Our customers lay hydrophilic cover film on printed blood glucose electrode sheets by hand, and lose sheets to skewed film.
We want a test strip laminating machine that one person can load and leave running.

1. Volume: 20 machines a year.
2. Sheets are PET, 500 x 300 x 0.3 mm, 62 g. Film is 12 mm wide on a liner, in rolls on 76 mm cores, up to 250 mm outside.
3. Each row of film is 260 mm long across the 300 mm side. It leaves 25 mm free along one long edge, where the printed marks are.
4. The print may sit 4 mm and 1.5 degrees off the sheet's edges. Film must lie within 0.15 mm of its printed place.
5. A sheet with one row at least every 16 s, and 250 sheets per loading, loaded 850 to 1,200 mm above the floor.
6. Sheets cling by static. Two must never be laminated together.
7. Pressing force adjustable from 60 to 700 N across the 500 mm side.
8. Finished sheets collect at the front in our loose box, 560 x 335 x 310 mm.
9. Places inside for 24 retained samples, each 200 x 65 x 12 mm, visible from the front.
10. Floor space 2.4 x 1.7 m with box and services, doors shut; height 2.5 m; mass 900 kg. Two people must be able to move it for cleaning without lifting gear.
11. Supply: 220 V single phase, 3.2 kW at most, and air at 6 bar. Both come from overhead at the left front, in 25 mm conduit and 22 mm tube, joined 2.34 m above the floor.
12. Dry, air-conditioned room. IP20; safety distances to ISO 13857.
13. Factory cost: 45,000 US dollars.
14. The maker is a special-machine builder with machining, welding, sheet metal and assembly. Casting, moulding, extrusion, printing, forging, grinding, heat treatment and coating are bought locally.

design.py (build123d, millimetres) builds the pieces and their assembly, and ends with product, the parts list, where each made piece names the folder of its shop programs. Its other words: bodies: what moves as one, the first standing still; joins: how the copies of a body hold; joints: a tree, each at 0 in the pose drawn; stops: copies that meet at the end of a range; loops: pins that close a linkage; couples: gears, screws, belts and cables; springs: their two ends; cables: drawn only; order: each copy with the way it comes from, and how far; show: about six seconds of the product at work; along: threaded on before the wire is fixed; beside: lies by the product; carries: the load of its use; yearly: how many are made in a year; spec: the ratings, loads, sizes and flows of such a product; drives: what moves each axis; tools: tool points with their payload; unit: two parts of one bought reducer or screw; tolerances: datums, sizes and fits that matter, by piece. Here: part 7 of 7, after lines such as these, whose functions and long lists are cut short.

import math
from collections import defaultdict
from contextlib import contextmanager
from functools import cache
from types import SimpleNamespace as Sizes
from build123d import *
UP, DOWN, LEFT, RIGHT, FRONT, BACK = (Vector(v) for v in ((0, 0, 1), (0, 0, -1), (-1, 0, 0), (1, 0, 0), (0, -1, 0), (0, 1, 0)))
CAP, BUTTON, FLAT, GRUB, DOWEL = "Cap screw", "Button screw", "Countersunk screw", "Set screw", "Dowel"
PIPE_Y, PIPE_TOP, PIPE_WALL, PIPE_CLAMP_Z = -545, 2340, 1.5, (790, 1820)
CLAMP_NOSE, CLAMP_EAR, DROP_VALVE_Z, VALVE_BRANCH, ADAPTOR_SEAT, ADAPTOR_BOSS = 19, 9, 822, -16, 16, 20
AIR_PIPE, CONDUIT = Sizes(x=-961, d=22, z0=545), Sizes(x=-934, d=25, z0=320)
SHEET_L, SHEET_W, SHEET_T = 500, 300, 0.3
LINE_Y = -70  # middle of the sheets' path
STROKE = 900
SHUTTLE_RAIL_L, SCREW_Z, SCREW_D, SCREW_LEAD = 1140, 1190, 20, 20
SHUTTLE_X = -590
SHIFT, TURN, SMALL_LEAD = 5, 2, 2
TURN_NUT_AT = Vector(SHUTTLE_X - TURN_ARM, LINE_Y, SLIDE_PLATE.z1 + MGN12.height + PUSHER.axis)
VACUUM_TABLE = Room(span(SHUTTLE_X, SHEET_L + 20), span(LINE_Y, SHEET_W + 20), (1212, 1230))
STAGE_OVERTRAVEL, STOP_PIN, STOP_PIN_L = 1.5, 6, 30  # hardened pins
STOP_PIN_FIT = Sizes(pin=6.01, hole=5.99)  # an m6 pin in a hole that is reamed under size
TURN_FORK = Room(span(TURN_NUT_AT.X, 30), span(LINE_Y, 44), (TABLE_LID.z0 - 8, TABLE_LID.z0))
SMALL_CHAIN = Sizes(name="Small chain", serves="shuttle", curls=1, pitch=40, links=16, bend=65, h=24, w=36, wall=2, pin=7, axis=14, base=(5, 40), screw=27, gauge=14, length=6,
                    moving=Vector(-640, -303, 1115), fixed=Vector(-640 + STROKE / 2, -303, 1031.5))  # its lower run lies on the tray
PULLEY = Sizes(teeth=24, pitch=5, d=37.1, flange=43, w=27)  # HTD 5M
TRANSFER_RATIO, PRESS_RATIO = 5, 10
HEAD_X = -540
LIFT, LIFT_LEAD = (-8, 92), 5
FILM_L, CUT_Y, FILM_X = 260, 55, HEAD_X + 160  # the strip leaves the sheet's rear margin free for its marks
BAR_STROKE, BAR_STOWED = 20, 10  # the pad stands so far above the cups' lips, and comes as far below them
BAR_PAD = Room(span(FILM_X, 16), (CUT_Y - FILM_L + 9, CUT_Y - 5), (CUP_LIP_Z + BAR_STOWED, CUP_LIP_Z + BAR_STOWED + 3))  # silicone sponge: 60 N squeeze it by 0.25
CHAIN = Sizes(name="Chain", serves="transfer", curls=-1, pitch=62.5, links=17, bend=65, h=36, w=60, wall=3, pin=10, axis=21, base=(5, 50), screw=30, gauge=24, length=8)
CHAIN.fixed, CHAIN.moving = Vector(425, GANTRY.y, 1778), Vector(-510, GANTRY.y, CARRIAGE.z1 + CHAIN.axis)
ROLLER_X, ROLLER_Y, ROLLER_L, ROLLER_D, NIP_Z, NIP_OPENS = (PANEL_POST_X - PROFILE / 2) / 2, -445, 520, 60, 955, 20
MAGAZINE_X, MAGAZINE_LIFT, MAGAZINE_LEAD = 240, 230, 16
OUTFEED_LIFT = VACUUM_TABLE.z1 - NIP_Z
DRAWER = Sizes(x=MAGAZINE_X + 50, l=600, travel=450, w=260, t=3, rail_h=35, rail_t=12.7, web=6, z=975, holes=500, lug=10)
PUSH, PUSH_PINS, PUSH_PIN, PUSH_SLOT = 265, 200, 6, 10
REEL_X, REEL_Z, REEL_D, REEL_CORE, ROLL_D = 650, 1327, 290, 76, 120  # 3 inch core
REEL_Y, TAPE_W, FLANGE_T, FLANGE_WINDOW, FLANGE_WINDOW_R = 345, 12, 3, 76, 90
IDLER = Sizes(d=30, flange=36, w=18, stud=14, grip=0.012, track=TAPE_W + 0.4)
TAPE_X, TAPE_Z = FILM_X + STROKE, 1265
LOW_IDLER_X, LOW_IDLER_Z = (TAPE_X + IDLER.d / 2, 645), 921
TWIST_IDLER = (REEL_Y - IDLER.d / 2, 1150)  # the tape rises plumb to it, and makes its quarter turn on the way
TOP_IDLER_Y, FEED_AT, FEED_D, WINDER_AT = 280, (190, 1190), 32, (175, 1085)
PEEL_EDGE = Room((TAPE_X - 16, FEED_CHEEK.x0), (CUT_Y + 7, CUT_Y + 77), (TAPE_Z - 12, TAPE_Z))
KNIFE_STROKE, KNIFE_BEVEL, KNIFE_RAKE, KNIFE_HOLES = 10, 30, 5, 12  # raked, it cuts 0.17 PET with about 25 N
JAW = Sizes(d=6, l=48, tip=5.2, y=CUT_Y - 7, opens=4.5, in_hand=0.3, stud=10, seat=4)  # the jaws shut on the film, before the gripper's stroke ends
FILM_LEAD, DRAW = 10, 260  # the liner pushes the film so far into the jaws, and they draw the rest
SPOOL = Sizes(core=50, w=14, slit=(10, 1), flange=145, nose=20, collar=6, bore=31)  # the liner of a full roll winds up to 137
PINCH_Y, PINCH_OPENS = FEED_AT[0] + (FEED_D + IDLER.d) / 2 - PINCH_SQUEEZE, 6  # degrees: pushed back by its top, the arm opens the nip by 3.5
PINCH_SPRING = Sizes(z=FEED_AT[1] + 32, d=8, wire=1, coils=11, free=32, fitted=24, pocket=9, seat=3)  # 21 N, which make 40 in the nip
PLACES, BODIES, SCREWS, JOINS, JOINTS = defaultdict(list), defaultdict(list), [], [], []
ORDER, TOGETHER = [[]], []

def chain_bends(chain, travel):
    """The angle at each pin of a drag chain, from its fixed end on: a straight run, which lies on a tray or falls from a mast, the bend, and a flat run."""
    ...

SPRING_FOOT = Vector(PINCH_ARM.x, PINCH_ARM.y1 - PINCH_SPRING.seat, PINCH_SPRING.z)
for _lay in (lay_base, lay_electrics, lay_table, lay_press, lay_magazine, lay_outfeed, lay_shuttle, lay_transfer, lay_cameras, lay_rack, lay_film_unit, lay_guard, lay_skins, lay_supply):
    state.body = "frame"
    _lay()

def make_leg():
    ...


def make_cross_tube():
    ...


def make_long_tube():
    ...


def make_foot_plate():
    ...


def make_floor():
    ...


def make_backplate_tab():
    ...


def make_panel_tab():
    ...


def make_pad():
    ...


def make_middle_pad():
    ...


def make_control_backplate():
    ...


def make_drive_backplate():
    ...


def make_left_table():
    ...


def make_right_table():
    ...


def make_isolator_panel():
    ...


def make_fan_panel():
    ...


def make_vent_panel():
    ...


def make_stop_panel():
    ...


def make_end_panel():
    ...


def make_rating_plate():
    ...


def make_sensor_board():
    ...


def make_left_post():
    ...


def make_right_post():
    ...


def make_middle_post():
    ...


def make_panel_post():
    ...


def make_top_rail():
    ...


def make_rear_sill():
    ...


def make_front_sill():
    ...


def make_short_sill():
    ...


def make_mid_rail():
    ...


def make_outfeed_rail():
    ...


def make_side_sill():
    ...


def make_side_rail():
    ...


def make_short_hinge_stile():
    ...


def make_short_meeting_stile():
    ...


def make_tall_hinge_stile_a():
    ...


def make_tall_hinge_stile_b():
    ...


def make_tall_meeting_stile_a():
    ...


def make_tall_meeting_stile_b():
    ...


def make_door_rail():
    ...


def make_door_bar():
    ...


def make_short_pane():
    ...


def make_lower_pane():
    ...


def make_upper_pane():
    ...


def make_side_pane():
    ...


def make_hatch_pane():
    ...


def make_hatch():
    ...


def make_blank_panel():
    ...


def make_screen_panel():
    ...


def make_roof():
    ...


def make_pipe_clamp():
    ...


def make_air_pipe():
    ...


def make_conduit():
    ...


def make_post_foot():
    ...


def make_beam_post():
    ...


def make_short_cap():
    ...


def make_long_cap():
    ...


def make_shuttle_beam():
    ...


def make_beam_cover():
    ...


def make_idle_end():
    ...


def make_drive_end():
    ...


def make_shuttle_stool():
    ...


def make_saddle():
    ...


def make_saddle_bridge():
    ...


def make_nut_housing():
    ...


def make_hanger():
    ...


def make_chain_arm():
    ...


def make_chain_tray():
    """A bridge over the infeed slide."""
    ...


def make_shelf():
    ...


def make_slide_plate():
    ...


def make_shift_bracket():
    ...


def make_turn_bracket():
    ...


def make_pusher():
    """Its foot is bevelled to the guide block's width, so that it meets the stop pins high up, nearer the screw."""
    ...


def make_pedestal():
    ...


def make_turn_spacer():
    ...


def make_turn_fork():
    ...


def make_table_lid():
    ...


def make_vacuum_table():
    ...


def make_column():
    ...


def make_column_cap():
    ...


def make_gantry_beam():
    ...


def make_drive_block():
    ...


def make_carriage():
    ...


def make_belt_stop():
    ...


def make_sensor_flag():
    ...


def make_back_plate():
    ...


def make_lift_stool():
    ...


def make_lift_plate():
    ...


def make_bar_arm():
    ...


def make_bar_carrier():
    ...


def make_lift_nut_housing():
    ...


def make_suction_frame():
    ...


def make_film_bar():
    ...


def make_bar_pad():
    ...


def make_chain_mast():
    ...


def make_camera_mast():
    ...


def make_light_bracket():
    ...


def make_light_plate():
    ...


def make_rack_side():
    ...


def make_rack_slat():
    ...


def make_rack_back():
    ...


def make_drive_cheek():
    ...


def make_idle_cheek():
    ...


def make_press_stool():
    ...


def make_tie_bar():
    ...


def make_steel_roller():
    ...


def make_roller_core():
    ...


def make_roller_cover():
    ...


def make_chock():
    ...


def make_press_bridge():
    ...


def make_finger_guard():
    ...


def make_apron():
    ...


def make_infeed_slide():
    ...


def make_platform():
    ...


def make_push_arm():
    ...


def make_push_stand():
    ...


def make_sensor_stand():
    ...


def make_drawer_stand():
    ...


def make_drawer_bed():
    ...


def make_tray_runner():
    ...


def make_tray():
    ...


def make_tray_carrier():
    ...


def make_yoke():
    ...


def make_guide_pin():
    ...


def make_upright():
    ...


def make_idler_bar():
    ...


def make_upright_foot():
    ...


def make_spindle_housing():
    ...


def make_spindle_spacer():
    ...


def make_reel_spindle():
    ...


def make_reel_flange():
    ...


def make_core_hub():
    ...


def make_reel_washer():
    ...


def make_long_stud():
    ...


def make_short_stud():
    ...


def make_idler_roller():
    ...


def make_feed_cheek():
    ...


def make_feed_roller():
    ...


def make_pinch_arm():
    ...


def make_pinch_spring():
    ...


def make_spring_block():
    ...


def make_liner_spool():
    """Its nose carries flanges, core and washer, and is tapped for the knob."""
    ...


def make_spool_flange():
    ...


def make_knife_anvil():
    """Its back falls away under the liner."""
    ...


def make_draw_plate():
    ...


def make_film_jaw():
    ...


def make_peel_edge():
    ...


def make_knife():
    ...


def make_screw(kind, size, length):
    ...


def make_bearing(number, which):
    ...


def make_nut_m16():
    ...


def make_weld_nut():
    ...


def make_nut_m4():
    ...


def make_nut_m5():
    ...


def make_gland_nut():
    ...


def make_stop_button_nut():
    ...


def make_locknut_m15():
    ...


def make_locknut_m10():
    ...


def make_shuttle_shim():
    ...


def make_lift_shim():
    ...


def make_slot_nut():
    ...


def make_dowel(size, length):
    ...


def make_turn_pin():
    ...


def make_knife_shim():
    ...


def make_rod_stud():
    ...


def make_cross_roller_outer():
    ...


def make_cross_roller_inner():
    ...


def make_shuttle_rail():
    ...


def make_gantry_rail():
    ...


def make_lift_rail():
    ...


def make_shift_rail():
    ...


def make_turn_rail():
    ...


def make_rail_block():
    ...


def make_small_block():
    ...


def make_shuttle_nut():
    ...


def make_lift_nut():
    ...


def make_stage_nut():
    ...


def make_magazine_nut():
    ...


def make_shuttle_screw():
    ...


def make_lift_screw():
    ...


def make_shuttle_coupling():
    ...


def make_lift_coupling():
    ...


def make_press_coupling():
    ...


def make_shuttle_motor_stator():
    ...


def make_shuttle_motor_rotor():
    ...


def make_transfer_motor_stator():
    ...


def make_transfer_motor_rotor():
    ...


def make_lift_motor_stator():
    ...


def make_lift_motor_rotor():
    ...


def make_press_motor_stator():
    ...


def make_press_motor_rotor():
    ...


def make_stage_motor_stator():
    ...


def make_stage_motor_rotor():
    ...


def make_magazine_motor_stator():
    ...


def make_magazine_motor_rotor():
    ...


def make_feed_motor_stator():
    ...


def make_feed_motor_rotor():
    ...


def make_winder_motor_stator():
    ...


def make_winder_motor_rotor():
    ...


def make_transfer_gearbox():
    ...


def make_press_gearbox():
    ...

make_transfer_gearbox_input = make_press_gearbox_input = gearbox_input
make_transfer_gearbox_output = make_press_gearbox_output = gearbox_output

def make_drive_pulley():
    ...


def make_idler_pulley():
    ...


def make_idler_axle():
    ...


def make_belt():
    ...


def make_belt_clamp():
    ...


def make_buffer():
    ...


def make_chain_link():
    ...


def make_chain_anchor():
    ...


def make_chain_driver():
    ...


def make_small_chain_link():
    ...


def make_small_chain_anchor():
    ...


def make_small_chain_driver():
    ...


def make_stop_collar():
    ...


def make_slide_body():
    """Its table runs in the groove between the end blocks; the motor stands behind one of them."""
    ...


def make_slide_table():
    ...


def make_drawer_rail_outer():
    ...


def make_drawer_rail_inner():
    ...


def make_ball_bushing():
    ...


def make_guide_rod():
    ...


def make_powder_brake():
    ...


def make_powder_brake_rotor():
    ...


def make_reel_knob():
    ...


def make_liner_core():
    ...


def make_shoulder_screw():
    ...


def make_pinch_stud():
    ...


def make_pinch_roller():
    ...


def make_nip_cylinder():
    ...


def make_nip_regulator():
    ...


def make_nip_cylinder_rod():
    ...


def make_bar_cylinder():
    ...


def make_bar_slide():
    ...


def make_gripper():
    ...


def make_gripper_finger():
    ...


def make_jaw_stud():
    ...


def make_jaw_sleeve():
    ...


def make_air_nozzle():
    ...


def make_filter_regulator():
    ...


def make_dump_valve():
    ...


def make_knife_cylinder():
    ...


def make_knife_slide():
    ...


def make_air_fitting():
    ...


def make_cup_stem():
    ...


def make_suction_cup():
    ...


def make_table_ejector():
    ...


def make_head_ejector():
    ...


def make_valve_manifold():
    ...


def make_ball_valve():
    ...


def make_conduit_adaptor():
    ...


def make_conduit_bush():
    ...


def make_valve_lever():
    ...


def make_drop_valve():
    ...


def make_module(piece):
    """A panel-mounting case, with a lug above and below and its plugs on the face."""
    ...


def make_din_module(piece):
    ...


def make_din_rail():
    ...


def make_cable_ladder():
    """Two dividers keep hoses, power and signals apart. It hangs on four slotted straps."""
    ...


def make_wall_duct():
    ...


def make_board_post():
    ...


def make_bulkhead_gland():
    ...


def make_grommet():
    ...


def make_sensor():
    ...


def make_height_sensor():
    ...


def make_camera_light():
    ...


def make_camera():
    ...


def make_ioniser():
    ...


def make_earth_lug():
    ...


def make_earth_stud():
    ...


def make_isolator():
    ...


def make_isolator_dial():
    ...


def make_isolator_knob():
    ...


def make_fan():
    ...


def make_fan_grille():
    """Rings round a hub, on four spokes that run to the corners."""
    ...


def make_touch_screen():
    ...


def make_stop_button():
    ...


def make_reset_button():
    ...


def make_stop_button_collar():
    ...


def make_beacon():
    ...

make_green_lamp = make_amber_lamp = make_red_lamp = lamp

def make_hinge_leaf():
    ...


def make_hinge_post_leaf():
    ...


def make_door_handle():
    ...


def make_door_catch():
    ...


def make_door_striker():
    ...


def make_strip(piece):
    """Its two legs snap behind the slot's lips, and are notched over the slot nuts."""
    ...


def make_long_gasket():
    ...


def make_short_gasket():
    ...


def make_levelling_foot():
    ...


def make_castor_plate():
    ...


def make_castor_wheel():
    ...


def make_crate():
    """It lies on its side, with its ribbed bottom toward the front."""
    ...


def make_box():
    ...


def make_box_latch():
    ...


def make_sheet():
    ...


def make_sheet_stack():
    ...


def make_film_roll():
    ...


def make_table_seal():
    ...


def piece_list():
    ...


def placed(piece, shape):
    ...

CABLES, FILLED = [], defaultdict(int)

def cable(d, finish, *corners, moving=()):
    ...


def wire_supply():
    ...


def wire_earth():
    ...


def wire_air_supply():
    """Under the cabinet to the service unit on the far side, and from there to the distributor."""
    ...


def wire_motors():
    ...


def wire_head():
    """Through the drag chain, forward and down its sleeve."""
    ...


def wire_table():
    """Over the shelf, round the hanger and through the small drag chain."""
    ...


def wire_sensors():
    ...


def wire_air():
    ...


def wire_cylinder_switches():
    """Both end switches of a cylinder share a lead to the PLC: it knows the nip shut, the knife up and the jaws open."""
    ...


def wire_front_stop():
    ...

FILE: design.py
def thread_film():
    """The tape runs from the roll round the idlers and the peel edge; its liner goes back through the feed to the spool."""
    r, (low_a, low_b) = IDLER.d / 2 + 0.5, LOW_IDLER_X
    cable(1, "#cfd8d2 plastic", (REEL_X + ROLL_D / 2 + 0.6, REEL_Y, REEL_Z - 8), (low_b + r, REEL_Y, LOW_IDLER_Z - r), (low_a - r, REEL_Y, LOW_IDLER_Z - r), (TAPE_X, REEL_Y + 0.6, TWIST_IDLER[1] + 5), (TAPE_X, TOP_IDLER_Y + 9.5, TAPE_Z + 0.6),
          (TAPE_X, PEEL_EDGE.y0 - 1.5, TAPE_Z + 0.6), (TAPE_X, PEEL_EDGE.y0 - 1.5, TAPE_Z - 2), (TAPE_X, PEEL_EDGE.y0 + 24, PEEL_EDGE.z0 - 2), (TAPE_X, FEED_AT[0] + FEED_D / 2, FEED_AT[1] + FEED_D / 2 + 4),
          (TAPE_X, FEED_AT[0] + FEED_D / 2, FEED_AT[1] - 20), (TAPE_X, WINDER_AT[0] + SPOOL.core / 2, WINDER_AT[1]))


for _wire in (wire_supply, wire_earth, wire_air_supply, wire_motors, wire_head, wire_table, wire_sensors, wire_air, wire_cylinder_switches, wire_front_stop, thread_film):
    _wire()


# ================================================================ one cycle of work
def step(seconds, **moves):
    return {"move": {name.replace("_", " "): to for name, to in moves.items()}, "seconds": seconds}


def glide(seconds, **moves):
    """A move (from, to) of transfer or shuttle in short steps, with their drag chains rolling after them."""
    chains = [chain for chain in (CHAIN, SMALL_CHAIN) if chain.serves in moves]
    count = math.ceil(max(abs(moves[chain.serves][1] - moves[chain.serves][0]) / chain.pitch for chain in chains))
    for k in range(1, count + 1):
        now = {name: round(a + (b - a) * k / count, 1) for name, (a, b) in moves.items()}
        for chain in chains:
            bends = enumerate(zip(chain_bends(chain, now[chain.serves]), chain_bends(chain, 0)))
            now.update({f"{chain.name.lower()} link {n + 1}": round(bend - rest, 2) for n, (bend, rest) in bends if n not in (0, 6)})
        yield {**step(round(seconds / (count + 2) * (2 if k in (1, count) else 1), 3), **now), "steady": True}


CARRY = 35  # a sheet under the head clears the light plate
AT_FILM, AT_SHEET = (round(z - BAR_PAD.z0 + BAR_STROKE, 1) for z in (TAPE_Z, VACUUM_TABLE.z1 + SHEET_T))
AT_ROW, AT_OUTFEED, AT_STACK, ON_SHEET = 290, ROLLER_X - HEAD_X, MAGAZINE_X - HEAD_X, -2
TABLE_AT_LOAD, TABLE_AT_OUTFEED, TABLE_AWAY = HEAD_X - SHUTTLE_X, ROLLER_X - SHUTTLE_X, 800  # sheets change hands middle under middle
DRAWN = FILM_L - FILM_LEAD
FEED = {name: round(math.degrees(2 * DRAWN / d)) for name, d in (("feed", FEED_D), ("winder", SPOOL.core), ("reel", ROLL_D))}
SHOW = [
    step(0.3, head_lift=AT_FILM + 10, nip=5),
    *glide(1.2, transfer=(0, STROKE), shuttle=(0, STROKE / 2), draw=(0, DRAWN), **{name: (0, turn) for name, turn in FEED.items()}),
    step(0.3, film_bar=-BAR_STROKE, head_lift=AT_FILM, table_shift=4, turn_pusher=5, nip=0),
    step(0.1, knife=-KNIFE_STROKE),
    step(0.1, knife=0, upper_jaw=JAW.opens, draw=DRAW),
    *glide(0.8, transfer=(STROKE, AT_ROW)),
    step(0.2, head_lift=AT_SHEET),
    step(0.3, head_lift=CARRY, film_bar=0, table_shift=0, turn_pusher=0),
    *glide(0.6, transfer=(AT_ROW, AT_OUTFEED), shuttle=(STROKE / 2, TABLE_AT_OUTFEED), draw=(DRAW, 100)),
    step(0.2, head_lift=ON_SHEET, draw=50),
    step(0.2, head_lift=CARRY, draw=0),
    *glide(1.3, shuttle=(TABLE_AT_OUTFEED, TABLE_AWAY)),
    step(1.2, outfeed=OUTFEED_LIFT, head_lift=0),
    step(1.2, outfeed=0, head_lift=CARRY),
    *glide(1.8, transfer=(AT_OUTFEED, AT_STACK), shuttle=(TABLE_AWAY, TABLE_AT_LOAD), push=(0, PUSH), press_roller=(0, 510)),
    step(1.4, magazine=220, head_lift=0, push=0, press_roller=1080),
    step(1.4, magazine=0, head_lift=CARRY),
    *glide(0.9, transfer=(AT_STACK, 0)),
    step(0.2, head_lift=ON_SHEET, upper_jaw=0),
    step(0.1, head_lift=0),
    *glide(0.3, shuttle=(TABLE_AT_LOAD, 0))]


if __name__ == "__main__":
    assembly = Compound(children=[
        *placed("Leg", make_leg()),  # Leg
        *placed("Cross tube", make_cross_tube()),  # Cross tube
        *placed("Long tube", make_long_tube()),  # Long tube
        *placed("Foot plate", make_foot_plate()),  # Foot plate
        *placed("Weld nut", make_weld_nut()),  # Weld nut
        *placed("Floor", make_floor()),  # Floor
        *placed("Backplate tab", make_backplate_tab()),  # Backplate tab
        *placed("Panel tab", make_panel_tab()),  # Panel tab
        *placed("Pad", make_pad()),  # Pad
        *placed("Middle pad", make_middle_pad()),  # Middle pad
        *placed("Earth stud", make_earth_stud()),  # Earth stud
        *placed("Earth lug", make_earth_lug()),  # Earth lug
        *placed("Nut M4", make_nut_m4()),  # Nut M4
        *placed("Castor plate", make_castor_plate()),  # Castor plate
        *placed("Castor wheel", make_castor_wheel()),  # Castor wheel
        *placed("Levelling foot", make_levelling_foot()),  # Levelling foot
        *placed("Nut M16", make_nut_m16()),  # Nut M16
        *placed("Bulkhead gland", make_bulkhead_gland()),  # Bulkhead gland
        *placed("Gland nut", make_gland_nut()),  # Gland nut
        *placed("Control backplate", make_control_backplate()),  # Control backplate
        *placed("Mains filter", make_module("Mains filter")),  # Mains filter
        *placed("Power supply", make_module("Power supply")),  # Power supply
        *placed("PLC", make_module("PLC")),  # PLC
        *placed("DIN rail", make_din_rail()),  # DIN rail
        *placed("Breaker", make_din_module("Breaker")),  # Breaker
        *placed("Contactor", make_din_module("Contactor")),  # Contactor
        *placed("Safety relay", make_din_module("Safety relay")),  # Safety relay
        *placed("Circuit protector", make_din_module("Circuit protector")),  # Circuit protector
        *placed("Terminal row", make_din_module("Terminal row")),  # Terminal row
        *placed("Board post", make_board_post()),  # Board post
        *placed("Sensor board", make_sensor_board()),  # Sensor board
        *placed("Drive backplate", make_drive_backplate()),  # Drive backplate
        *placed("Servo drive", make_module("Servo drive")),  # Servo drive
        *placed("Stepper drive", make_module("Stepper drive")),  # Stepper drive
        *placed("Vision controller", make_module("Vision controller")),  # Vision controller
        *placed("Tension controller", make_module("Tension controller")),  # Tension controller
        *placed("Air distributor", make_module("Air distributor")),  # Air distributor
        *placed("Long gasket", make_long_gasket()),  # Long gasket
        *placed("Short gasket", make_short_gasket()),  # Short gasket
        *placed("Left table", make_left_table()),  # Left table
        *placed("Cable ladder", make_cable_ladder()),  # Cable ladder
        *placed("Right table", make_right_table()),  # Right table
        *placed("Grommet", make_grommet()),  # Grommet
        *placed("Infeed slide", make_infeed_slide()),  # Infeed slide
        *placed("Steel roller", make_steel_roller()),  # Steel roller
        *placed("Bearing 6204 outer", make_bearing("6204", "outer")),  # Bearing 6204 outer
        *placed("Bearing 6204 inner", make_bearing("6204", "inner")),  # Bearing 6204 inner
        *placed("Drive cheek", make_drive_cheek()),  # Drive cheek
        *placed("Press stool", make_press_stool()),  # Press stool
        *placed("Tie bar", make_tie_bar()),  # Tie bar
        *placed("Idle cheek", make_idle_cheek()),  # Idle cheek
        *placed("Press coupling", make_press_coupling()),  # Press coupling
        *placed("Press gearbox output", make_press_gearbox_output()),  # Press gearbox output
        *placed("Press gearbox input", make_press_gearbox_input()),  # Press gearbox input
        *placed("Press gearbox", make_press_gearbox()),  # Press gearbox
        *placed("Press motor rotor", make_press_motor_rotor()),  # Press motor rotor
        *placed("Press motor stator", make_press_motor_stator()),  # Press motor stator
        *placed("Roller core", make_roller_core()),  # Roller core
        *placed("Roller cover", make_roller_cover()),  # Roller cover
        *placed("Chock", make_chock()),  # Chock
        *placed("Rod stud", make_rod_stud()),  # Rod stud
        *placed("Press bridge", make_press_bridge()),  # Press bridge
        *placed("Nip regulator", make_nip_regulator()),  # Nip regulator
        *placed("Nip cylinder rod", make_nip_cylinder_rod()),  # Nip cylinder rod
        *placed("Nip cylinder", make_nip_cylinder()),  # Nip cylinder
        *placed("Apron", make_apron()),  # Apron
        *placed("Finger guard", make_finger_guard()),  # Finger guard
        *placed("Ioniser", make_ioniser()),  # Ioniser
        *placed("Sensor", make_sensor()),  # Sensor
        *placed("Ball bushing", make_ball_bushing()),  # Ball bushing
        *placed("Magazine motor rotor", make_magazine_motor_rotor()),  # Magazine motor rotor
        *placed("Magazine motor stator", make_magazine_motor_stator()),  # Magazine motor stator
        *placed("Sensor stand", make_sensor_stand()),  # Sensor stand
        *placed("Tray carrier", make_tray_carrier()),  # Tray carrier
        *placed("Guide rod", make_guide_rod()),  # Guide rod
        *placed("Stop collar", make_stop_collar()),  # Stop collar
        *placed("Drawer bed", make_drawer_bed()),  # Drawer bed
        *placed("Tray", make_tray()),  # Tray
        *placed("Guide pin", make_guide_pin()),  # Guide pin
        *placed("Tray runner", make_tray_runner()),  # Tray runner
        *placed("Drawer rail outer", make_drawer_rail_outer()),  # Drawer rail outer
        *placed("Drawer rail inner", make_drawer_rail_inner()),  # Drawer rail inner
        *placed("Sheet stack", make_sheet_stack()),  # Sheet stack
        *placed("Yoke", make_yoke()),  # Yoke
        *placed("Magazine nut", make_magazine_nut()),  # Magazine nut
        *placed("Buffer", make_buffer()),  # Buffer
        *placed("Drawer stand", make_drawer_stand()),  # Drawer stand
        *placed("Platform", make_platform()),  # Platform
        *placed("Push stand", make_push_stand()),  # Push stand
        *placed("Slide table", make_slide_table()),  # Slide table
        *placed("Slide body", make_slide_body()),  # Slide body
        *placed("Push arm", make_push_arm()),  # Push arm
        *placed("Short cap", make_short_cap()),  # Short cap
        *placed("Post foot", make_post_foot()),  # Post foot
        *placed("Beam post", make_beam_post()),  # Beam post
        *placed("Long cap", make_long_cap()),  # Long cap
        *placed("Chain tray", make_chain_tray()),  # Chain tray
        *placed("Small chain anchor", make_small_chain_anchor()),  # Small chain anchor
        *placed("Shuttle beam", make_shuttle_beam()),  # Shuttle beam
        *placed("Shuttle rail", make_shuttle_rail()),  # Shuttle rail
        *placed("Rail block", make_rail_block()),  # Rail block
        *placed("Shuttle screw", make_shuttle_screw()),  # Shuttle screw
        *placed("Shuttle nut", make_shuttle_nut()),  # Shuttle nut
        *placed("Nut housing", make_nut_housing()),  # Nut housing
        *placed("Drive end", make_drive_end()),  # Drive end
        *placed("Bearing 7002 outer", make_bearing("7002", "outer")),  # Bearing 7002 outer
        *placed("Bearing 7002 inner", make_bearing("7002", "inner")),  # Bearing 7002 inner
        *placed("Locknut M15", make_locknut_m15()),  # Locknut M15
        *placed("Shuttle shim", make_shuttle_shim()),  # Shuttle shim
        *placed("Shuttle stool", make_shuttle_stool()),  # Shuttle stool
        *placed("Shuttle coupling", make_shuttle_coupling()),  # Shuttle coupling
        *placed("Shuttle motor rotor", make_shuttle_motor_rotor()),  # Shuttle motor rotor
        *placed("Shuttle motor stator", make_shuttle_motor_stator()),  # Shuttle motor stator
        *placed("Bearing 6002 outer", make_bearing("6002", "outer")),  # Bearing 6002 outer
        *placed("Bearing 6002 inner", make_bearing("6002", "inner")),  # Bearing 6002 inner
        *placed("Idle end", make_idle_end()),  # Idle end
        *placed("Saddle", make_saddle()),  # Saddle
        *placed("Beam cover", make_beam_cover()),  # Beam cover
        *placed("Saddle bridge", make_saddle_bridge()),  # Saddle bridge
        *placed("Table ejector", make_table_ejector()),  # Table ejector
        *placed("Hanger", make_hanger()),  # Hanger
        *placed("Chain arm", make_chain_arm()),  # Chain arm
        *placed("Small chain driver", make_small_chain_driver()),  # Small chain driver
        *placed("Shelf", make_shelf()),  # Shelf
        *placed("Shift rail", make_shift_rail()),  # Shift rail
        *placed("Small block", make_small_block()),  # Small block
        *placed("Slide plate", make_slide_plate()),  # Slide plate
        *placed("Shift bracket", make_shift_bracket()),  # Shift bracket
        *placed("Stage motor rotor", make_stage_motor_rotor()),  # Stage motor rotor
        *placed("Stage motor stator", make_stage_motor_stator()),  # Stage motor stator
        *placed("Pusher", make_pusher()),  # Pusher
        *placed("Stage nut", make_stage_nut()),  # Stage nut
        *placed("Turn rail", make_turn_rail()),  # Turn rail
        *placed("Turn bracket", make_turn_bracket()),  # Turn bracket
        *placed("Turn pin", make_turn_pin()),  # Turn pin
        *placed("Pedestal", make_pedestal()),  # Pedestal
        *placed("Cross roller outer", make_cross_roller_outer()),  # Cross roller outer
        *placed("Cross roller inner", make_cross_roller_inner()),  # Cross roller inner
        *placed("Turn spacer", make_turn_spacer()),  # Turn spacer
        *placed("Table lid", make_table_lid()),  # Table lid
        *placed("Turn fork", make_turn_fork()),  # Turn fork
        *placed("Air fitting", make_air_fitting()),  # Air fitting
        *placed("Vacuum table", make_vacuum_table()),  # Vacuum table
        *placed("Table seal", make_table_seal()),  # Table seal
        *placed("Sheet", make_sheet()),  # Sheet
        *placed("Small chain link", make_small_chain_link()),  # Small chain link
        *placed("Column", make_column()),  # Column
        *placed("Column cap", make_column_cap()),  # Column cap
        *placed("Gantry beam", make_gantry_beam()),  # Gantry beam
        *placed("Gantry rail", make_gantry_rail()),  # Gantry rail
        *placed("Drive block", make_drive_block()),  # Drive block
        *placed("Transfer gearbox output", make_transfer_gearbox_output()),  # Transfer gearbox output
        *placed("Transfer gearbox input", make_transfer_gearbox_input()),  # Transfer gearbox input
        *placed("Transfer gearbox", make_transfer_gearbox()),  # Transfer gearbox
        *placed("Transfer motor rotor", make_transfer_motor_rotor()),  # Transfer motor rotor
        *placed("Transfer motor stator", make_transfer_motor_stator()),  # Transfer motor stator
        *placed("Drive pulley", make_drive_pulley()),  # Drive pulley
        *placed("Idler pulley", make_idler_pulley()),  # Idler pulley
        *placed("Idler axle", make_idler_axle()),  # Idler axle
        *placed("Belt", make_belt()),  # Belt
        *placed("Belt stop", make_belt_stop()),  # Belt stop
        *placed("Carriage", make_carriage()),  # Carriage
        *placed("Lift screw", make_lift_screw()),  # Lift screw
        *placed("Bearing 7000 outer", make_bearing("7000", "outer")),  # Bearing 7000 outer
        *placed("Bearing 7000 inner", make_bearing("7000", "inner")),  # Bearing 7000 inner
        *placed("Locknut M10", make_locknut_m10()),  # Locknut M10
        *placed("Lift shim", make_lift_shim()),  # Lift shim
        *placed("Lift stool", make_lift_stool()),  # Lift stool
        *placed("Lift coupling", make_lift_coupling()),  # Lift coupling
        *placed("Lift motor rotor", make_lift_motor_rotor()),  # Lift motor rotor
        *placed("Lift motor stator", make_lift_motor_stator()),  # Lift motor stator
        *placed("Back plate", make_back_plate()),  # Back plate
        *placed("Lift rail", make_lift_rail()),  # Lift rail
        *placed("Lift plate", make_lift_plate()),  # Lift plate
        *placed("Lift nut housing", make_lift_nut_housing()),  # Lift nut housing
        *placed("Lift nut", make_lift_nut()),  # Lift nut
        *placed("Head ejector", make_head_ejector()),  # Head ejector
        *placed("Suction frame", make_suction_frame()),  # Suction frame
        *placed("Cup stem", make_cup_stem()),  # Cup stem
        *placed("Suction cup", make_suction_cup()),  # Suction cup
        *placed("Bar arm", make_bar_arm()),  # Bar arm
        *placed("Bar slide", make_bar_slide()),  # Bar slide
        *placed("Bar cylinder", make_bar_cylinder()),  # Bar cylinder
        *placed("Bar carrier", make_bar_carrier()),  # Bar carrier
        *placed("Film bar", make_film_bar()),  # Film bar
        *placed("Bar pad", make_bar_pad()),  # Bar pad
        *placed("Belt clamp", make_belt_clamp()),  # Belt clamp
        *placed("Sensor flag", make_sensor_flag()),  # Sensor flag
        *placed("Chain mast", make_chain_mast()),  # Chain mast
        *placed("Chain anchor", make_chain_anchor()),  # Chain anchor
        *placed("Chain driver", make_chain_driver()),  # Chain driver
        *placed("Chain link", make_chain_link()),  # Chain link
        *placed("Camera mast", make_camera_mast()),  # Camera mast
        *placed("Light bracket", make_light_bracket()),  # Light bracket
        *placed("Light plate", make_light_plate()),  # Light plate
        *placed("Air nozzle", make_air_nozzle()),  # Air nozzle
        *placed("Camera light", make_camera_light()),  # Camera light
        *placed("Camera", make_camera()),  # Camera
        *placed("Height sensor", make_height_sensor()),  # Height sensor
        *placed("Valve manifold", make_valve_manifold()),  # Valve manifold
        *placed("Rack side", make_rack_side()),  # Rack side
        *placed("Rack slat", make_rack_slat()),  # Rack slat
        *placed("Rack back", make_rack_back()),  # Rack back
        *placed("Upright", make_upright()),  # Upright
        *placed("Upright foot", make_upright_foot()),  # Upright foot
        *placed("Spindle housing", make_spindle_housing()),  # Spindle housing
        *placed("Reel spindle", make_reel_spindle()),  # Reel spindle
        *placed("Bearing 6004 outer", make_bearing("6004", "outer")),  # Bearing 6004 outer
        *placed("Bearing 6004 inner", make_bearing("6004", "inner")),  # Bearing 6004 inner
        *placed("Spindle spacer", make_spindle_spacer()),  # Spindle spacer
        *placed("Powder brake rotor", make_powder_brake_rotor()),  # Powder brake rotor
        *placed("Powder brake", make_powder_brake()),  # Powder brake
        *placed("Reel flange", make_reel_flange()),  # Reel flange
        *placed("Core hub", make_core_hub()),  # Core hub
        *placed("Film roll", make_film_roll()),  # Film roll
        *placed("Reel washer", make_reel_washer()),  # Reel washer
        *placed("Reel knob", make_reel_knob()),  # Reel knob
        *placed("Idler bar", make_idler_bar()),  # Idler bar
        *placed("Long stud", make_long_stud()),  # Long stud
        *placed("Idler roller", make_idler_roller()),  # Idler roller
        *placed("Bearing 608 outer", make_bearing("608", "outer")),  # Bearing 608 outer
        *placed("Bearing 608 inner", make_bearing("608", "inner")),  # Bearing 608 inner
        *placed("Feed cheek", make_feed_cheek()),  # Feed cheek
        *placed("Short stud", make_short_stud()),  # Short stud

        *placed("Pinch roller", make_pinch_roller()),  # Pinch roller
        *placed("Pinch stud", make_pinch_stud()),  # Pinch stud
        *placed("Feed motor rotor", make_feed_motor_rotor()),  # Feed motor rotor
        *placed("Feed motor stator", make_feed_motor_stator()),  # Feed motor stator
        *placed("Feed roller", make_feed_roller()),  # Feed roller
        *placed("Winder motor rotor", make_winder_motor_rotor()),  # Winder motor rotor
        *placed("Winder motor stator", make_winder_motor_stator()),  # Winder motor stator
        *placed("Liner spool", make_liner_spool()),  # Liner spool
        *placed("Spool flange", make_spool_flange()),  # Spool flange
        *placed("Liner core", make_liner_core()),  # Liner core
        *placed("Pinch arm", make_pinch_arm()),  # Pinch arm
        *placed("Shoulder screw", make_shoulder_screw()),  # Shoulder screw
        *placed("Pinch spring", make_pinch_spring()),  # Pinch spring
        *placed("Spring block", make_spring_block()),  # Spring block
        *placed("Knife anvil", make_knife_anvil()),  # Knife anvil
        *placed("Peel edge", make_peel_edge()),  # Peel edge
        *placed("Knife slide", make_knife_slide()),  # Knife slide
        *placed("Knife cylinder", make_knife_cylinder()),  # Knife cylinder
        *placed("Knife shim", make_knife_shim()),  # Knife shim
        *placed("Knife", make_knife()),  # Knife
        *placed("Gripper", make_gripper()),  # Gripper
        *placed("Gripper finger", make_gripper_finger()),  # Gripper finger
        *placed("Jaw stud", make_jaw_stud()),  # Jaw stud
        *placed("Film jaw", make_film_jaw()),  # Film jaw
        *placed("Jaw sleeve", make_jaw_sleeve()),  # Jaw sleeve
        *placed("Draw plate", make_draw_plate()),  # Draw plate
        *placed("Middle post", make_middle_post()),  # Middle post
        *placed("Slot nut", make_slot_nut()),  # Slot nut
        *placed("Outfeed rail", make_outfeed_rail()),  # Outfeed rail
        *placed("Panel post", make_panel_post()),  # Panel post
        *placed("Blank panel", make_blank_panel()),  # Blank panel
        *placed("Short sill", make_short_sill()),  # Short sill
        *placed("Front sill", make_front_sill()),  # Front sill
        *placed("Top rail", make_top_rail()),  # Top rail
        *placed("Left post", make_left_post()),  # Left post
        *placed("Right post", make_right_post()),  # Right post
        *placed("Mid rail", make_mid_rail()),  # Mid rail
        *placed("Screen panel", make_screen_panel()),  # Screen panel
        *placed("Rear sill", make_rear_sill()),  # Rear sill
        *placed("Side sill", make_side_sill()),  # Side sill
        *placed("Side pane", make_side_pane()),  # Side pane
        *placed("Side rail", make_side_rail()),  # Side rail
        *placed("Hatch pane", make_hatch_pane()),  # Hatch pane
        *placed("Wall duct", make_wall_duct()),  # Wall duct
        *placed("Door catch", make_door_catch()),  # Door catch
        *placed("Post strip", make_strip("Post strip")),  # Post strip
        *placed("Left hinge strip", make_strip("Left hinge strip")),  # Left hinge strip
        *placed("Right hinge strip", make_strip("Right hinge strip")),  # Right hinge strip
        *placed("Short door strip", make_strip("Short door strip")),  # Short door strip
        *placed("Tall door strip", make_strip("Tall door strip")),  # Tall door strip
        *placed("Long strip", make_strip("Long strip")),  # Long strip
        *placed("Mid strip", make_strip("Mid strip")),  # Mid strip
        *placed("Sill strip", make_strip("Sill strip")),  # Sill strip
        *placed("Short sill strip", make_strip("Short sill strip")),  # Short sill strip
        *placed("Panel post strip", make_strip("Panel post strip")),  # Panel post strip
        *placed("Touch screen", make_touch_screen()),  # Touch screen
        *placed("Stop button", make_stop_button()),  # Stop button
        *placed("Stop button collar", make_stop_button_collar()),  # Stop button collar
        *placed("Stop button nut", make_stop_button_nut()),  # Stop button nut
        *placed("Reset button", make_reset_button()),  # Reset button
        *placed("Filter regulator", make_filter_regulator()),  # Filter regulator
        *placed("Dump valve", make_dump_valve()),  # Dump valve
        *placed("Nut M5", make_nut_m5()),  # Nut M5
        *placed("Hatch", make_hatch()),  # Hatch
        *placed("Door striker", make_door_striker()),  # Door striker
        *placed("Door handle", make_door_handle()),  # Door handle
        *placed("Hinge leaf", make_hinge_leaf()),  # Hinge leaf
        *placed("Hinge post leaf", make_hinge_post_leaf()),  # Hinge post leaf
        *placed("Roof", make_roof()),  # Roof
        *placed("Beacon", make_beacon()),  # Beacon
        *placed("Green lamp", make_green_lamp()),  # Green lamp
        *placed("Amber lamp", make_amber_lamp()),  # Amber lamp
        *placed("Red lamp", make_red_lamp()),  # Red lamp
        *placed("Short hinge stile", make_short_hinge_stile()),  # Short hinge stile
        *placed("Door rail", make_door_rail()),  # Door rail
        *placed("Short pane", make_short_pane()),  # Short pane
        *placed("Short meeting stile", make_short_meeting_stile()),  # Short meeting stile
        *placed("Tall hinge stile B", make_tall_hinge_stile_b()),  # Tall hinge stile B
        *placed("Lower pane", make_lower_pane()),  # Lower pane
        *placed("Door bar", make_door_bar()),  # Door bar
        *placed("Upper pane", make_upper_pane()),  # Upper pane
        *placed("Tall meeting stile B", make_tall_meeting_stile_b()),  # Tall meeting stile B
        *placed("Tall hinge stile A", make_tall_hinge_stile_a()),  # Tall hinge stile A
        *placed("Tall meeting stile A", make_tall_meeting_stile_a()),  # Tall meeting stile A
        *placed("Isolator panel", make_isolator_panel()),  # Isolator panel
        *placed("Isolator", make_isolator()),  # Isolator
        *placed("Isolator dial", make_isolator_dial()),  # Isolator dial
        *placed("Isolator knob", make_isolator_knob()),  # Isolator knob
        *placed("Rating plate", make_rating_plate()),  # Rating plate
        *placed("Fan panel", make_fan_panel()),  # Fan panel
        *placed("Fan", make_fan()),  # Fan
        *placed("Fan grille", make_fan_grille()),  # Fan grille
        *placed("Vent panel", make_vent_panel()),  # Vent panel
        *placed("Stop panel", make_stop_panel()),  # Stop panel
        *placed("End panel", make_end_panel()),  # End panel
        *placed("Pipe clamp", make_pipe_clamp()),  # Pipe clamp
        *placed("Drop valve", make_drop_valve()),  # Drop valve
        *placed("Air pipe", make_air_pipe()),  # Air pipe
        *placed("Conduit", make_conduit()),  # Conduit
        *placed("Conduit bush", make_conduit_bush()),  # Conduit bush
        *placed("Conduit adaptor", make_conduit_adaptor()),  # Conduit adaptor
        *placed("Ball valve", make_ball_valve()),  # Ball valve
        *placed("Valve lever", make_valve_lever()),  # Valve lever
        *placed("Crate", make_crate()),  # Crate
        *placed("Box", make_box()),  # Box
        *placed("Box latch", make_box_latch()),  # Box latch
        *placed("Button screw M4x6, thread lock", make_screw(BUTTON, 4, 6)),  # Button screw M4x6, thread lock
        *placed("Button screw M4x8, thread lock", make_screw(BUTTON, 4, 8)),  # Button screw M4x8, thread lock
        *placed("Button screw M4x12, thread lock", make_screw(BUTTON, 4, 12)),  # Button screw M4x12, thread lock
        *placed("Button screw M5x8", make_screw(BUTTON, 5, 8)),  # Button screw M5x8
        *placed("Button screw M5x8, thread lock", make_screw(BUTTON, 5, 8)),  # Button screw M5x8, thread lock
        *placed("Button screw M5x10", make_screw(BUTTON, 5, 10)),  # Button screw M5x10
        *placed("Button screw M5x12", make_screw(BUTTON, 5, 12)),  # Button screw M5x12
        *placed("Button screw M5x12, thread lock", make_screw(BUTTON, 5, 12)),  # Button screw M5x12, thread lock
        *placed("Button screw M5x16", make_screw(BUTTON, 5, 16)),  # Button screw M5x16
        *placed("Button screw M5x20", make_screw(BUTTON, 5, 20)),  # Button screw M5x20
        *placed("Button screw M5x30", make_screw(BUTTON, 5, 30)),  # Button screw M5x30
        *placed("Button screw M6x30", make_screw(BUTTON, 6, 30)),  # Button screw M6x30
        *placed("Button screw M8x20", make_screw(BUTTON, 8, 20)),  # Button screw M8x20
        *placed("Cap screw M3x8", make_screw(CAP, 3, 8)),  # Cap screw M3x8
        *placed("Cap screw M3x10, thread lock", make_screw(CAP, 3, 10)),  # Cap screw M3x10, thread lock
        *placed("Cap screw M3x16", make_screw(CAP, 3, 16)),  # Cap screw M3x16
        *placed("Cap screw M3x16, thread lock", make_screw(CAP, 3, 16)),  # Cap screw M3x16, thread lock
        *placed("Cap screw M3x30, thread lock", make_screw(CAP, 3, 30)),  # Cap screw M3x30, thread lock
        *placed("Cap screw M3x35, thread lock", make_screw(CAP, 3, 35)),  # Cap screw M3x35, thread lock
        *placed("Cap screw M4x6", make_screw(CAP, 4, 6)),  # Cap screw M4x6
        *placed("Cap screw M4x8", make_screw(CAP, 4, 8)),  # Cap screw M4x8
        *placed("Cap screw M4x10, thread lock", make_screw(CAP, 4, 10)),  # Cap screw M4x10, thread lock
        *placed("Cap screw M4x12, thread lock", make_screw(CAP, 4, 12)),  # Cap screw M4x12, thread lock
        *placed("Cap screw M4x16", make_screw(CAP, 4, 16)),  # Cap screw M4x16
        *placed("Cap screw M4x16, thread lock", make_screw(CAP, 4, 16)),  # Cap screw M4x16, thread lock
        *placed("Cap screw M4x20, thread lock", make_screw(CAP, 4, 20)),  # Cap screw M4x20, thread lock
        *placed("Cap screw M4x25", make_screw(CAP, 4, 25)),  # Cap screw M4x25
        *placed("Cap screw M4x45, thread lock", make_screw(CAP, 4, 45)),  # Cap screw M4x45, thread lock
        *placed("Cap screw M4x60, thread lock", make_screw(CAP, 4, 60)),  # Cap screw M4x60, thread lock
        *placed("Cap screw M5x10, thread lock", make_screw(CAP, 5, 10)),  # Cap screw M5x10, thread lock
        *placed("Cap screw M5x12, thread lock", make_screw(CAP, 5, 12)),  # Cap screw M5x12, thread lock
        *placed("Cap screw M5x16, thread lock", make_screw(CAP, 5, 16)),  # Cap screw M5x16, thread lock
        *placed("Cap screw M5x20, thread lock", make_screw(CAP, 5, 20)),  # Cap screw M5x20, thread lock
        *placed("Cap screw M5x40, thread lock", make_screw(CAP, 5, 40)),  # Cap screw M5x40, thread lock
        *placed("Cap screw M5x60, thread lock", make_screw(CAP, 5, 60)),  # Cap screw M5x60, thread lock
        *placed("Cap screw M6x12, thread lock", make_screw(CAP, 6, 12)),  # Cap screw M6x12, thread lock
        *placed("Cap screw M6x16, thread lock", make_screw(CAP, 6, 16)),  # Cap screw M6x16, thread lock
        *placed("Cap screw M6x20, thread lock", make_screw(CAP, 6, 20)),  # Cap screw M6x20, thread lock
        *placed("Cap screw M6x25, thread lock", make_screw(CAP, 6, 25)),  # Cap screw M6x25, thread lock
        *placed("Cap screw M6x30, thread lock", make_screw(CAP, 6, 30)),  # Cap screw M6x30, thread lock
        *placed("Cap screw M6x40, thread lock", make_screw(CAP, 6, 40)),  # Cap screw M6x40, thread lock
        *placed("Cap screw M6x70, thread lock", make_screw(CAP, 6, 70)),  # Cap screw M6x70, thread lock
        *placed("Cap screw M8x16, thread lock", make_screw(CAP, 8, 16)),  # Cap screw M8x16, thread lock
        *placed("Cap screw M8x25, thread lock", make_screw(CAP, 8, 25)),  # Cap screw M8x25, thread lock
        *placed("Cap screw M8x30, thread lock", make_screw(CAP, 8, 30)),  # Cap screw M8x30, thread lock
        *placed("Cap screw M8x45, thread lock", make_screw(CAP, 8, 45)),  # Cap screw M8x45, thread lock
        *placed("Countersunk screw M3x8, thread lock", make_screw(FLAT, 3, 8)),  # Countersunk screw M3x8, thread lock
        *placed("Countersunk screw M4x10", make_screw(FLAT, 4, 10)),  # Countersunk screw M4x10
        *placed("Countersunk screw M4x16", make_screw(FLAT, 4, 16)),  # Countersunk screw M4x16
        *placed("Countersunk screw M4x16, thread lock", make_screw(FLAT, 4, 16)),  # Countersunk screw M4x16, thread lock
        *placed("Countersunk screw M4x20, thread lock", make_screw(FLAT, 4, 20)),  # Countersunk screw M4x20, thread lock
        *placed("Countersunk screw M5x12", make_screw(FLAT, 5, 12)),  # Countersunk screw M5x12
        *placed("Countersunk screw M5x16", make_screw(FLAT, 5, 16)),  # Countersunk screw M5x16
        *placed("Countersunk screw M5x16, thread lock", make_screw(FLAT, 5, 16)),  # Countersunk screw M5x16, thread lock
        *placed("Countersunk screw M5x20", make_screw(FLAT, 5, 20)),  # Countersunk screw M5x20
        *placed("Countersunk screw M5x20, thread lock", make_screw(FLAT, 5, 20)),  # Countersunk screw M5x20, thread lock
        *placed("Countersunk screw M5x30, thread lock", make_screw(FLAT, 5, 30)),  # Countersunk screw M5x30, thread lock
        *placed("Countersunk screw M6x45", make_screw(FLAT, 6, 45)),  # Countersunk screw M6x45
        *placed("Countersunk screw M10x25", make_screw(FLAT, 10, 25)),  # Countersunk screw M10x25
        *placed("Dowel 4x8", make_dowel(4, 8)),  # Dowel 4x8
        *placed("Dowel 4x16", make_dowel(4, 16)),  # Dowel 4x16
        *placed("Dowel 4x26", make_dowel(4, 26)),  # Dowel 4x26
        *placed("Dowel 6x16", make_dowel(6, 16)),  # Dowel 6x16
        *placed("Dowel 6x24", make_dowel(6, 24)),  # Dowel 6x24
        *placed("Dowel 6x30", make_dowel(STOP_PIN_FIT.pin, STOP_PIN_L)),  # Dowel 6x30
        *placed("Dowel 8x24", make_dowel(8, 24)),  # Dowel 8x24
        *placed("Set screw M4x6, thread lock", make_screw(GRUB, 4, 6)),  # Set screw M4x6, thread lock
        *placed("Set screw M5x6", make_screw(GRUB, 5, 6)),  # Set screw M5x6
    ])

product = {
    "name": "Test strip laminating machine",
    "yearly": 20,
    "pieces": piece_list(),
    "bodies": BODIES,
    "joins": JOINS,
    "joints": JOINTS,
    "stops": [*[{"joint": "drawer", "at": at, "between": ["Drawer rail inner-1", "Drawer rail outer-1"]} for at in (0, DRAWER.travel)],
              {"joint": "pinch arm", "at": 0, "between": ["Pinch roller-1", "Feed roller-1"]}, {"joint": "pinch arm", "at": PINCH_OPENS, "between": ["Pinch arm-1", "Spring block-1"]}],
    "springs": [{"copy": "Pinch spring-1", "from": ["pinch arm", list(SPRING_FOOT)], "to": ["frame", list(SPRING_FOOT + BACK * PINCH_SPRING.fitted)]}],
    "loops": [{"between": ["table turn", "turn pusher"], "type": "slot", "at": [TURN_NUT_AT.X, LINE_Y, TURN_FORK.z], "axis": list(UP), "along": list(RIGHT)},
              *[{"between": [f"{chain.name.lower()} link {chain.links}", chain.serves], "at": list(chain.moving), "axis": list(BACK)} for chain in (CHAIN, SMALL_CHAIN)]],
    "couples": [
        {"follows": "shuttle screw", "drive": "shuttle", "ratio": -360 / SCREW_LEAD, "between": ["Shuttle screw-1", "Shuttle nut-1"], "unit": True},
        {"follows": "shift rotor", "drive": "table shift", "ratio": -360 / SMALL_LEAD, "between": ["Stage motor rotor-1", "Stage nut-1"], "unit": True},
        {"follows": "turn rotor", "drive": "turn pusher", "ratio": -360 / SMALL_LEAD, "between": ["Stage motor rotor-2", "Stage nut-2"], "unit": True},
        {"follows": "lift screw", "drive": "head lift", "ratio": -360 / LIFT_LEAD, "between": ["Lift screw-1", "Lift nut-1"], "unit": True},
        {"follows": "magazine screw", "drive": "magazine", "ratio": -360 / MAGAZINE_LEAD, "between": ["Magazine motor rotor-1", "Magazine nut-1"], "unit": True},
        {"follows": "outfeed screw", "drive": "outfeed", "ratio": -360 / MAGAZINE_LEAD, "between": ["Magazine motor rotor-2", "Magazine nut-2"], "unit": True},
        {"follows": "lower jaw", "drive": "upper jaw", "ratio": 1, "between": ["Gripper finger-2", "Gripper finger-1"], "unit": True},
        {"follows": "transfer pulley", "drive": "transfer", "ratio": 360 / (PULLEY.teeth * PULLEY.pitch), "between": ["Drive pulley-1", "Belt clamp-1"], "belt": "Belt-1"},
        {"follows": "transfer idler", "drive": "transfer pulley", "between": ["Idler pulley-1", "Drive pulley-1"], "belt": "Belt-1"},
        {"follows": "transfer rotor", "drive": "transfer pulley", "ratio": TRANSFER_RATIO, "between": ["Transfer gearbox input-1", "Transfer gearbox output-1"], "unit": True},
        {"follows": "press rotor", "drive": "press roller", "ratio": PRESS_RATIO, "between": ["Press gearbox input-1", "Press gearbox output-1"], "unit": True},
        {"follows": "nip roller", "drive": "press roller", "between": ["Roller cover-1", "Steel roller-1"], "friction": True},
        {"follows": "pinch roller", "drive": "feed", "between": ["Pinch roller-1", "Feed roller-1"], "friction": True}],  # the liner runs between the two
    "drives": [
        {"joint": "shuttle", "by": ["Shuttle motor stator-1", "Shuttle motor rotor-1"], "rated": 355, "peak": 1060, "speed": 500},
        {"joint": "table shift", "by": ["Stage motor stator-1", "Stage motor rotor-1"], "rated": 350, "peak": 900, "speed": 20},
        {"joint": "turn pusher", "by": ["Stage motor stator-2", "Stage motor rotor-2"], "rated": 350, "peak": 900, "speed": 20},
        {"joint": "transfer", "by": ["Transfer motor stator-1", "Transfer motor rotor-1"], "rated": 300, "peak": 900, "speed": 1000},
        {"joint": "head lift", "by": ["Lift motor stator-1", "Lift motor rotor-1"], "rated": 700, "peak": 2000, "speed": 250, "brake": True},
        {"joint": "film bar", "by": ["Bar cylinder-1", "Bar slide-1"], "rated": 140, "peak": 188, "speed": 200},  # its regulator is set to 60 N
        {"joint": "magazine", "by": ["Magazine motor stator-1", "Magazine motor rotor-1"], "rated": 380, "peak": 700, "speed": 160, "brake": True},  # 1.1 N m at 600 rpm
        {"joint": "outfeed", "by": ["Magazine motor stator-2", "Magazine motor rotor-2"], "rated": 250, "peak": 700, "speed": 240, "brake": True},  # 0.7 N m at 900 rpm
        {"joint": "push", "by": ["Slide body-1", "Slide table-1"], "rated": 50, "peak": 100, "speed": 300},
        {"joint": "draw", "by": ["Slide body-2", "Slide table-2"], "rated": 50, "peak": 100, "speed": 300},
        {"joint": "upper jaw", "by": ["Gripper-1", "Gripper finger-1"], "rated": 19, "peak": 23, "speed": 100},
        {"joint": "press roller", "by": ["Press motor stator-1", "Press motor rotor-1"], "rated": 6, "peak": 15, "speed": 764},  # the drive limits the peak to what the coupling bears
        {"joint": "nip", "by": ["Nip cylinder-1", "Nip cylinder rod-1"], "rated": 785, "peak": 880, "speed": 50},
        {"joint": "feed", "by": ["Feed motor stator-1", "Feed motor rotor-1"], "rated": 0.8, "peak": 1.2, "speed": 1080},
        {"joint": "winder", "by": ["Winder motor stator-1", "Winder motor rotor-1"], "rated": 1, "peak": 1.5, "speed": 900},
        {"joint": "knife", "by": ["Knife cylinder-1", "Knife slide-1"], "rated": 100, "peak": 120, "speed": 100}],
    "tools": [{"on": "Bar pad-1", "at": [BAR_PAD.x, BAR_PAD.y, BAR_PAD.z0], "payload_kg": 0.1}],
    "order": ORDER[0],  # weldments are coated between their last weld and their first screw, and cables go in before the guard
    "beside": ["Crate-1", "Box-1", "Box latch-1", "Box latch-2", "Sheet stack-2"],
    # Mains: 220 V, 10 A at full load and 3.2 kW at peak, through the main switch, the 16 A breaker with its 30 mA trip, and the filter. The supply's earth core, backplates,
    # frame, tables, all six panels and the conduit have their own earth wires.
    # Two contactors in series feed the six servo drives (up to 2.8 A a motor, 8 A at peak), whose control supply stays on. They run shuttle, transfer, head lift (with its
    # 24 V brake), table shift, table turn and press roller, each by a power and an encoder lead.
    # 24 V, 20 A: from the power supply through the circuit protector to the terminal row. Two more contactors in series feed the five stepper drives (2 A each on average; magazine
    # and outfeed with their brakes, feed, push, draw) and the tension controller (2 A; winder, powder brake). The vision controller feeds cameras and lights. Nine sensors reach
    # the PLC by the sensor board; those of both lifts and of the drawer, the pressure switch and the end switches of nip, knife and bar cylinders and gripper reach it directly,
    # 28 inputs in all. Ejectors, valves, beacon and touch screen hang on the PLC; fan, ioniser and air nozzle on the terminal row.
    # The three stop buttons and the switches of doors and hatch lie on the safety relay. In two channels it opens the servo drives' safe torque off, which brakes them; each channel
    # drops one contactor of each pair and one dump valve. It resets by the button, and only if the mirror contacts and spool switches show all four contactors and both valves off.
    # Air, 6 bar: ball valve, filter regulator and two dump valves in series, all outside; then the distributor to manifold, ejectors and bar cylinder. One regulator keeps 1.5 bar under the
    # nip's pistons, which lifts the roller; the other loads them: 49 N on the sheet at 0.8 bar, 785 N at 5.4 bar. In production the nip stays shut.
    "cables": CABLES,
    "show": SHOW,
    "carries": [{"on": ["Tray-1"], "newtons": 185}],  # 300 sheets
    "tolerances": {"together": TOGETHER},
    "spec": {
        "grams": 710000,
        "volts": 220, "watts": 3200, "ip": 20,
        "loads": [{"on": "Vacuum table-1", "newtons": 60, "way": list(DOWN)}, {"on": "Steel roller-1", "newtons": 900, "way": list(DOWN)}],
        "flows": [{"of": "air", "bar": 6, "in": [AIR_PIPE.x, PIPE_Y, PIPE_TOP - 10], "out": [AIR_PIPE.x - 115, PIPE_Y, AIR_PIPE.z0 + VALVE_BRANCH], "bore": 8}]},
}
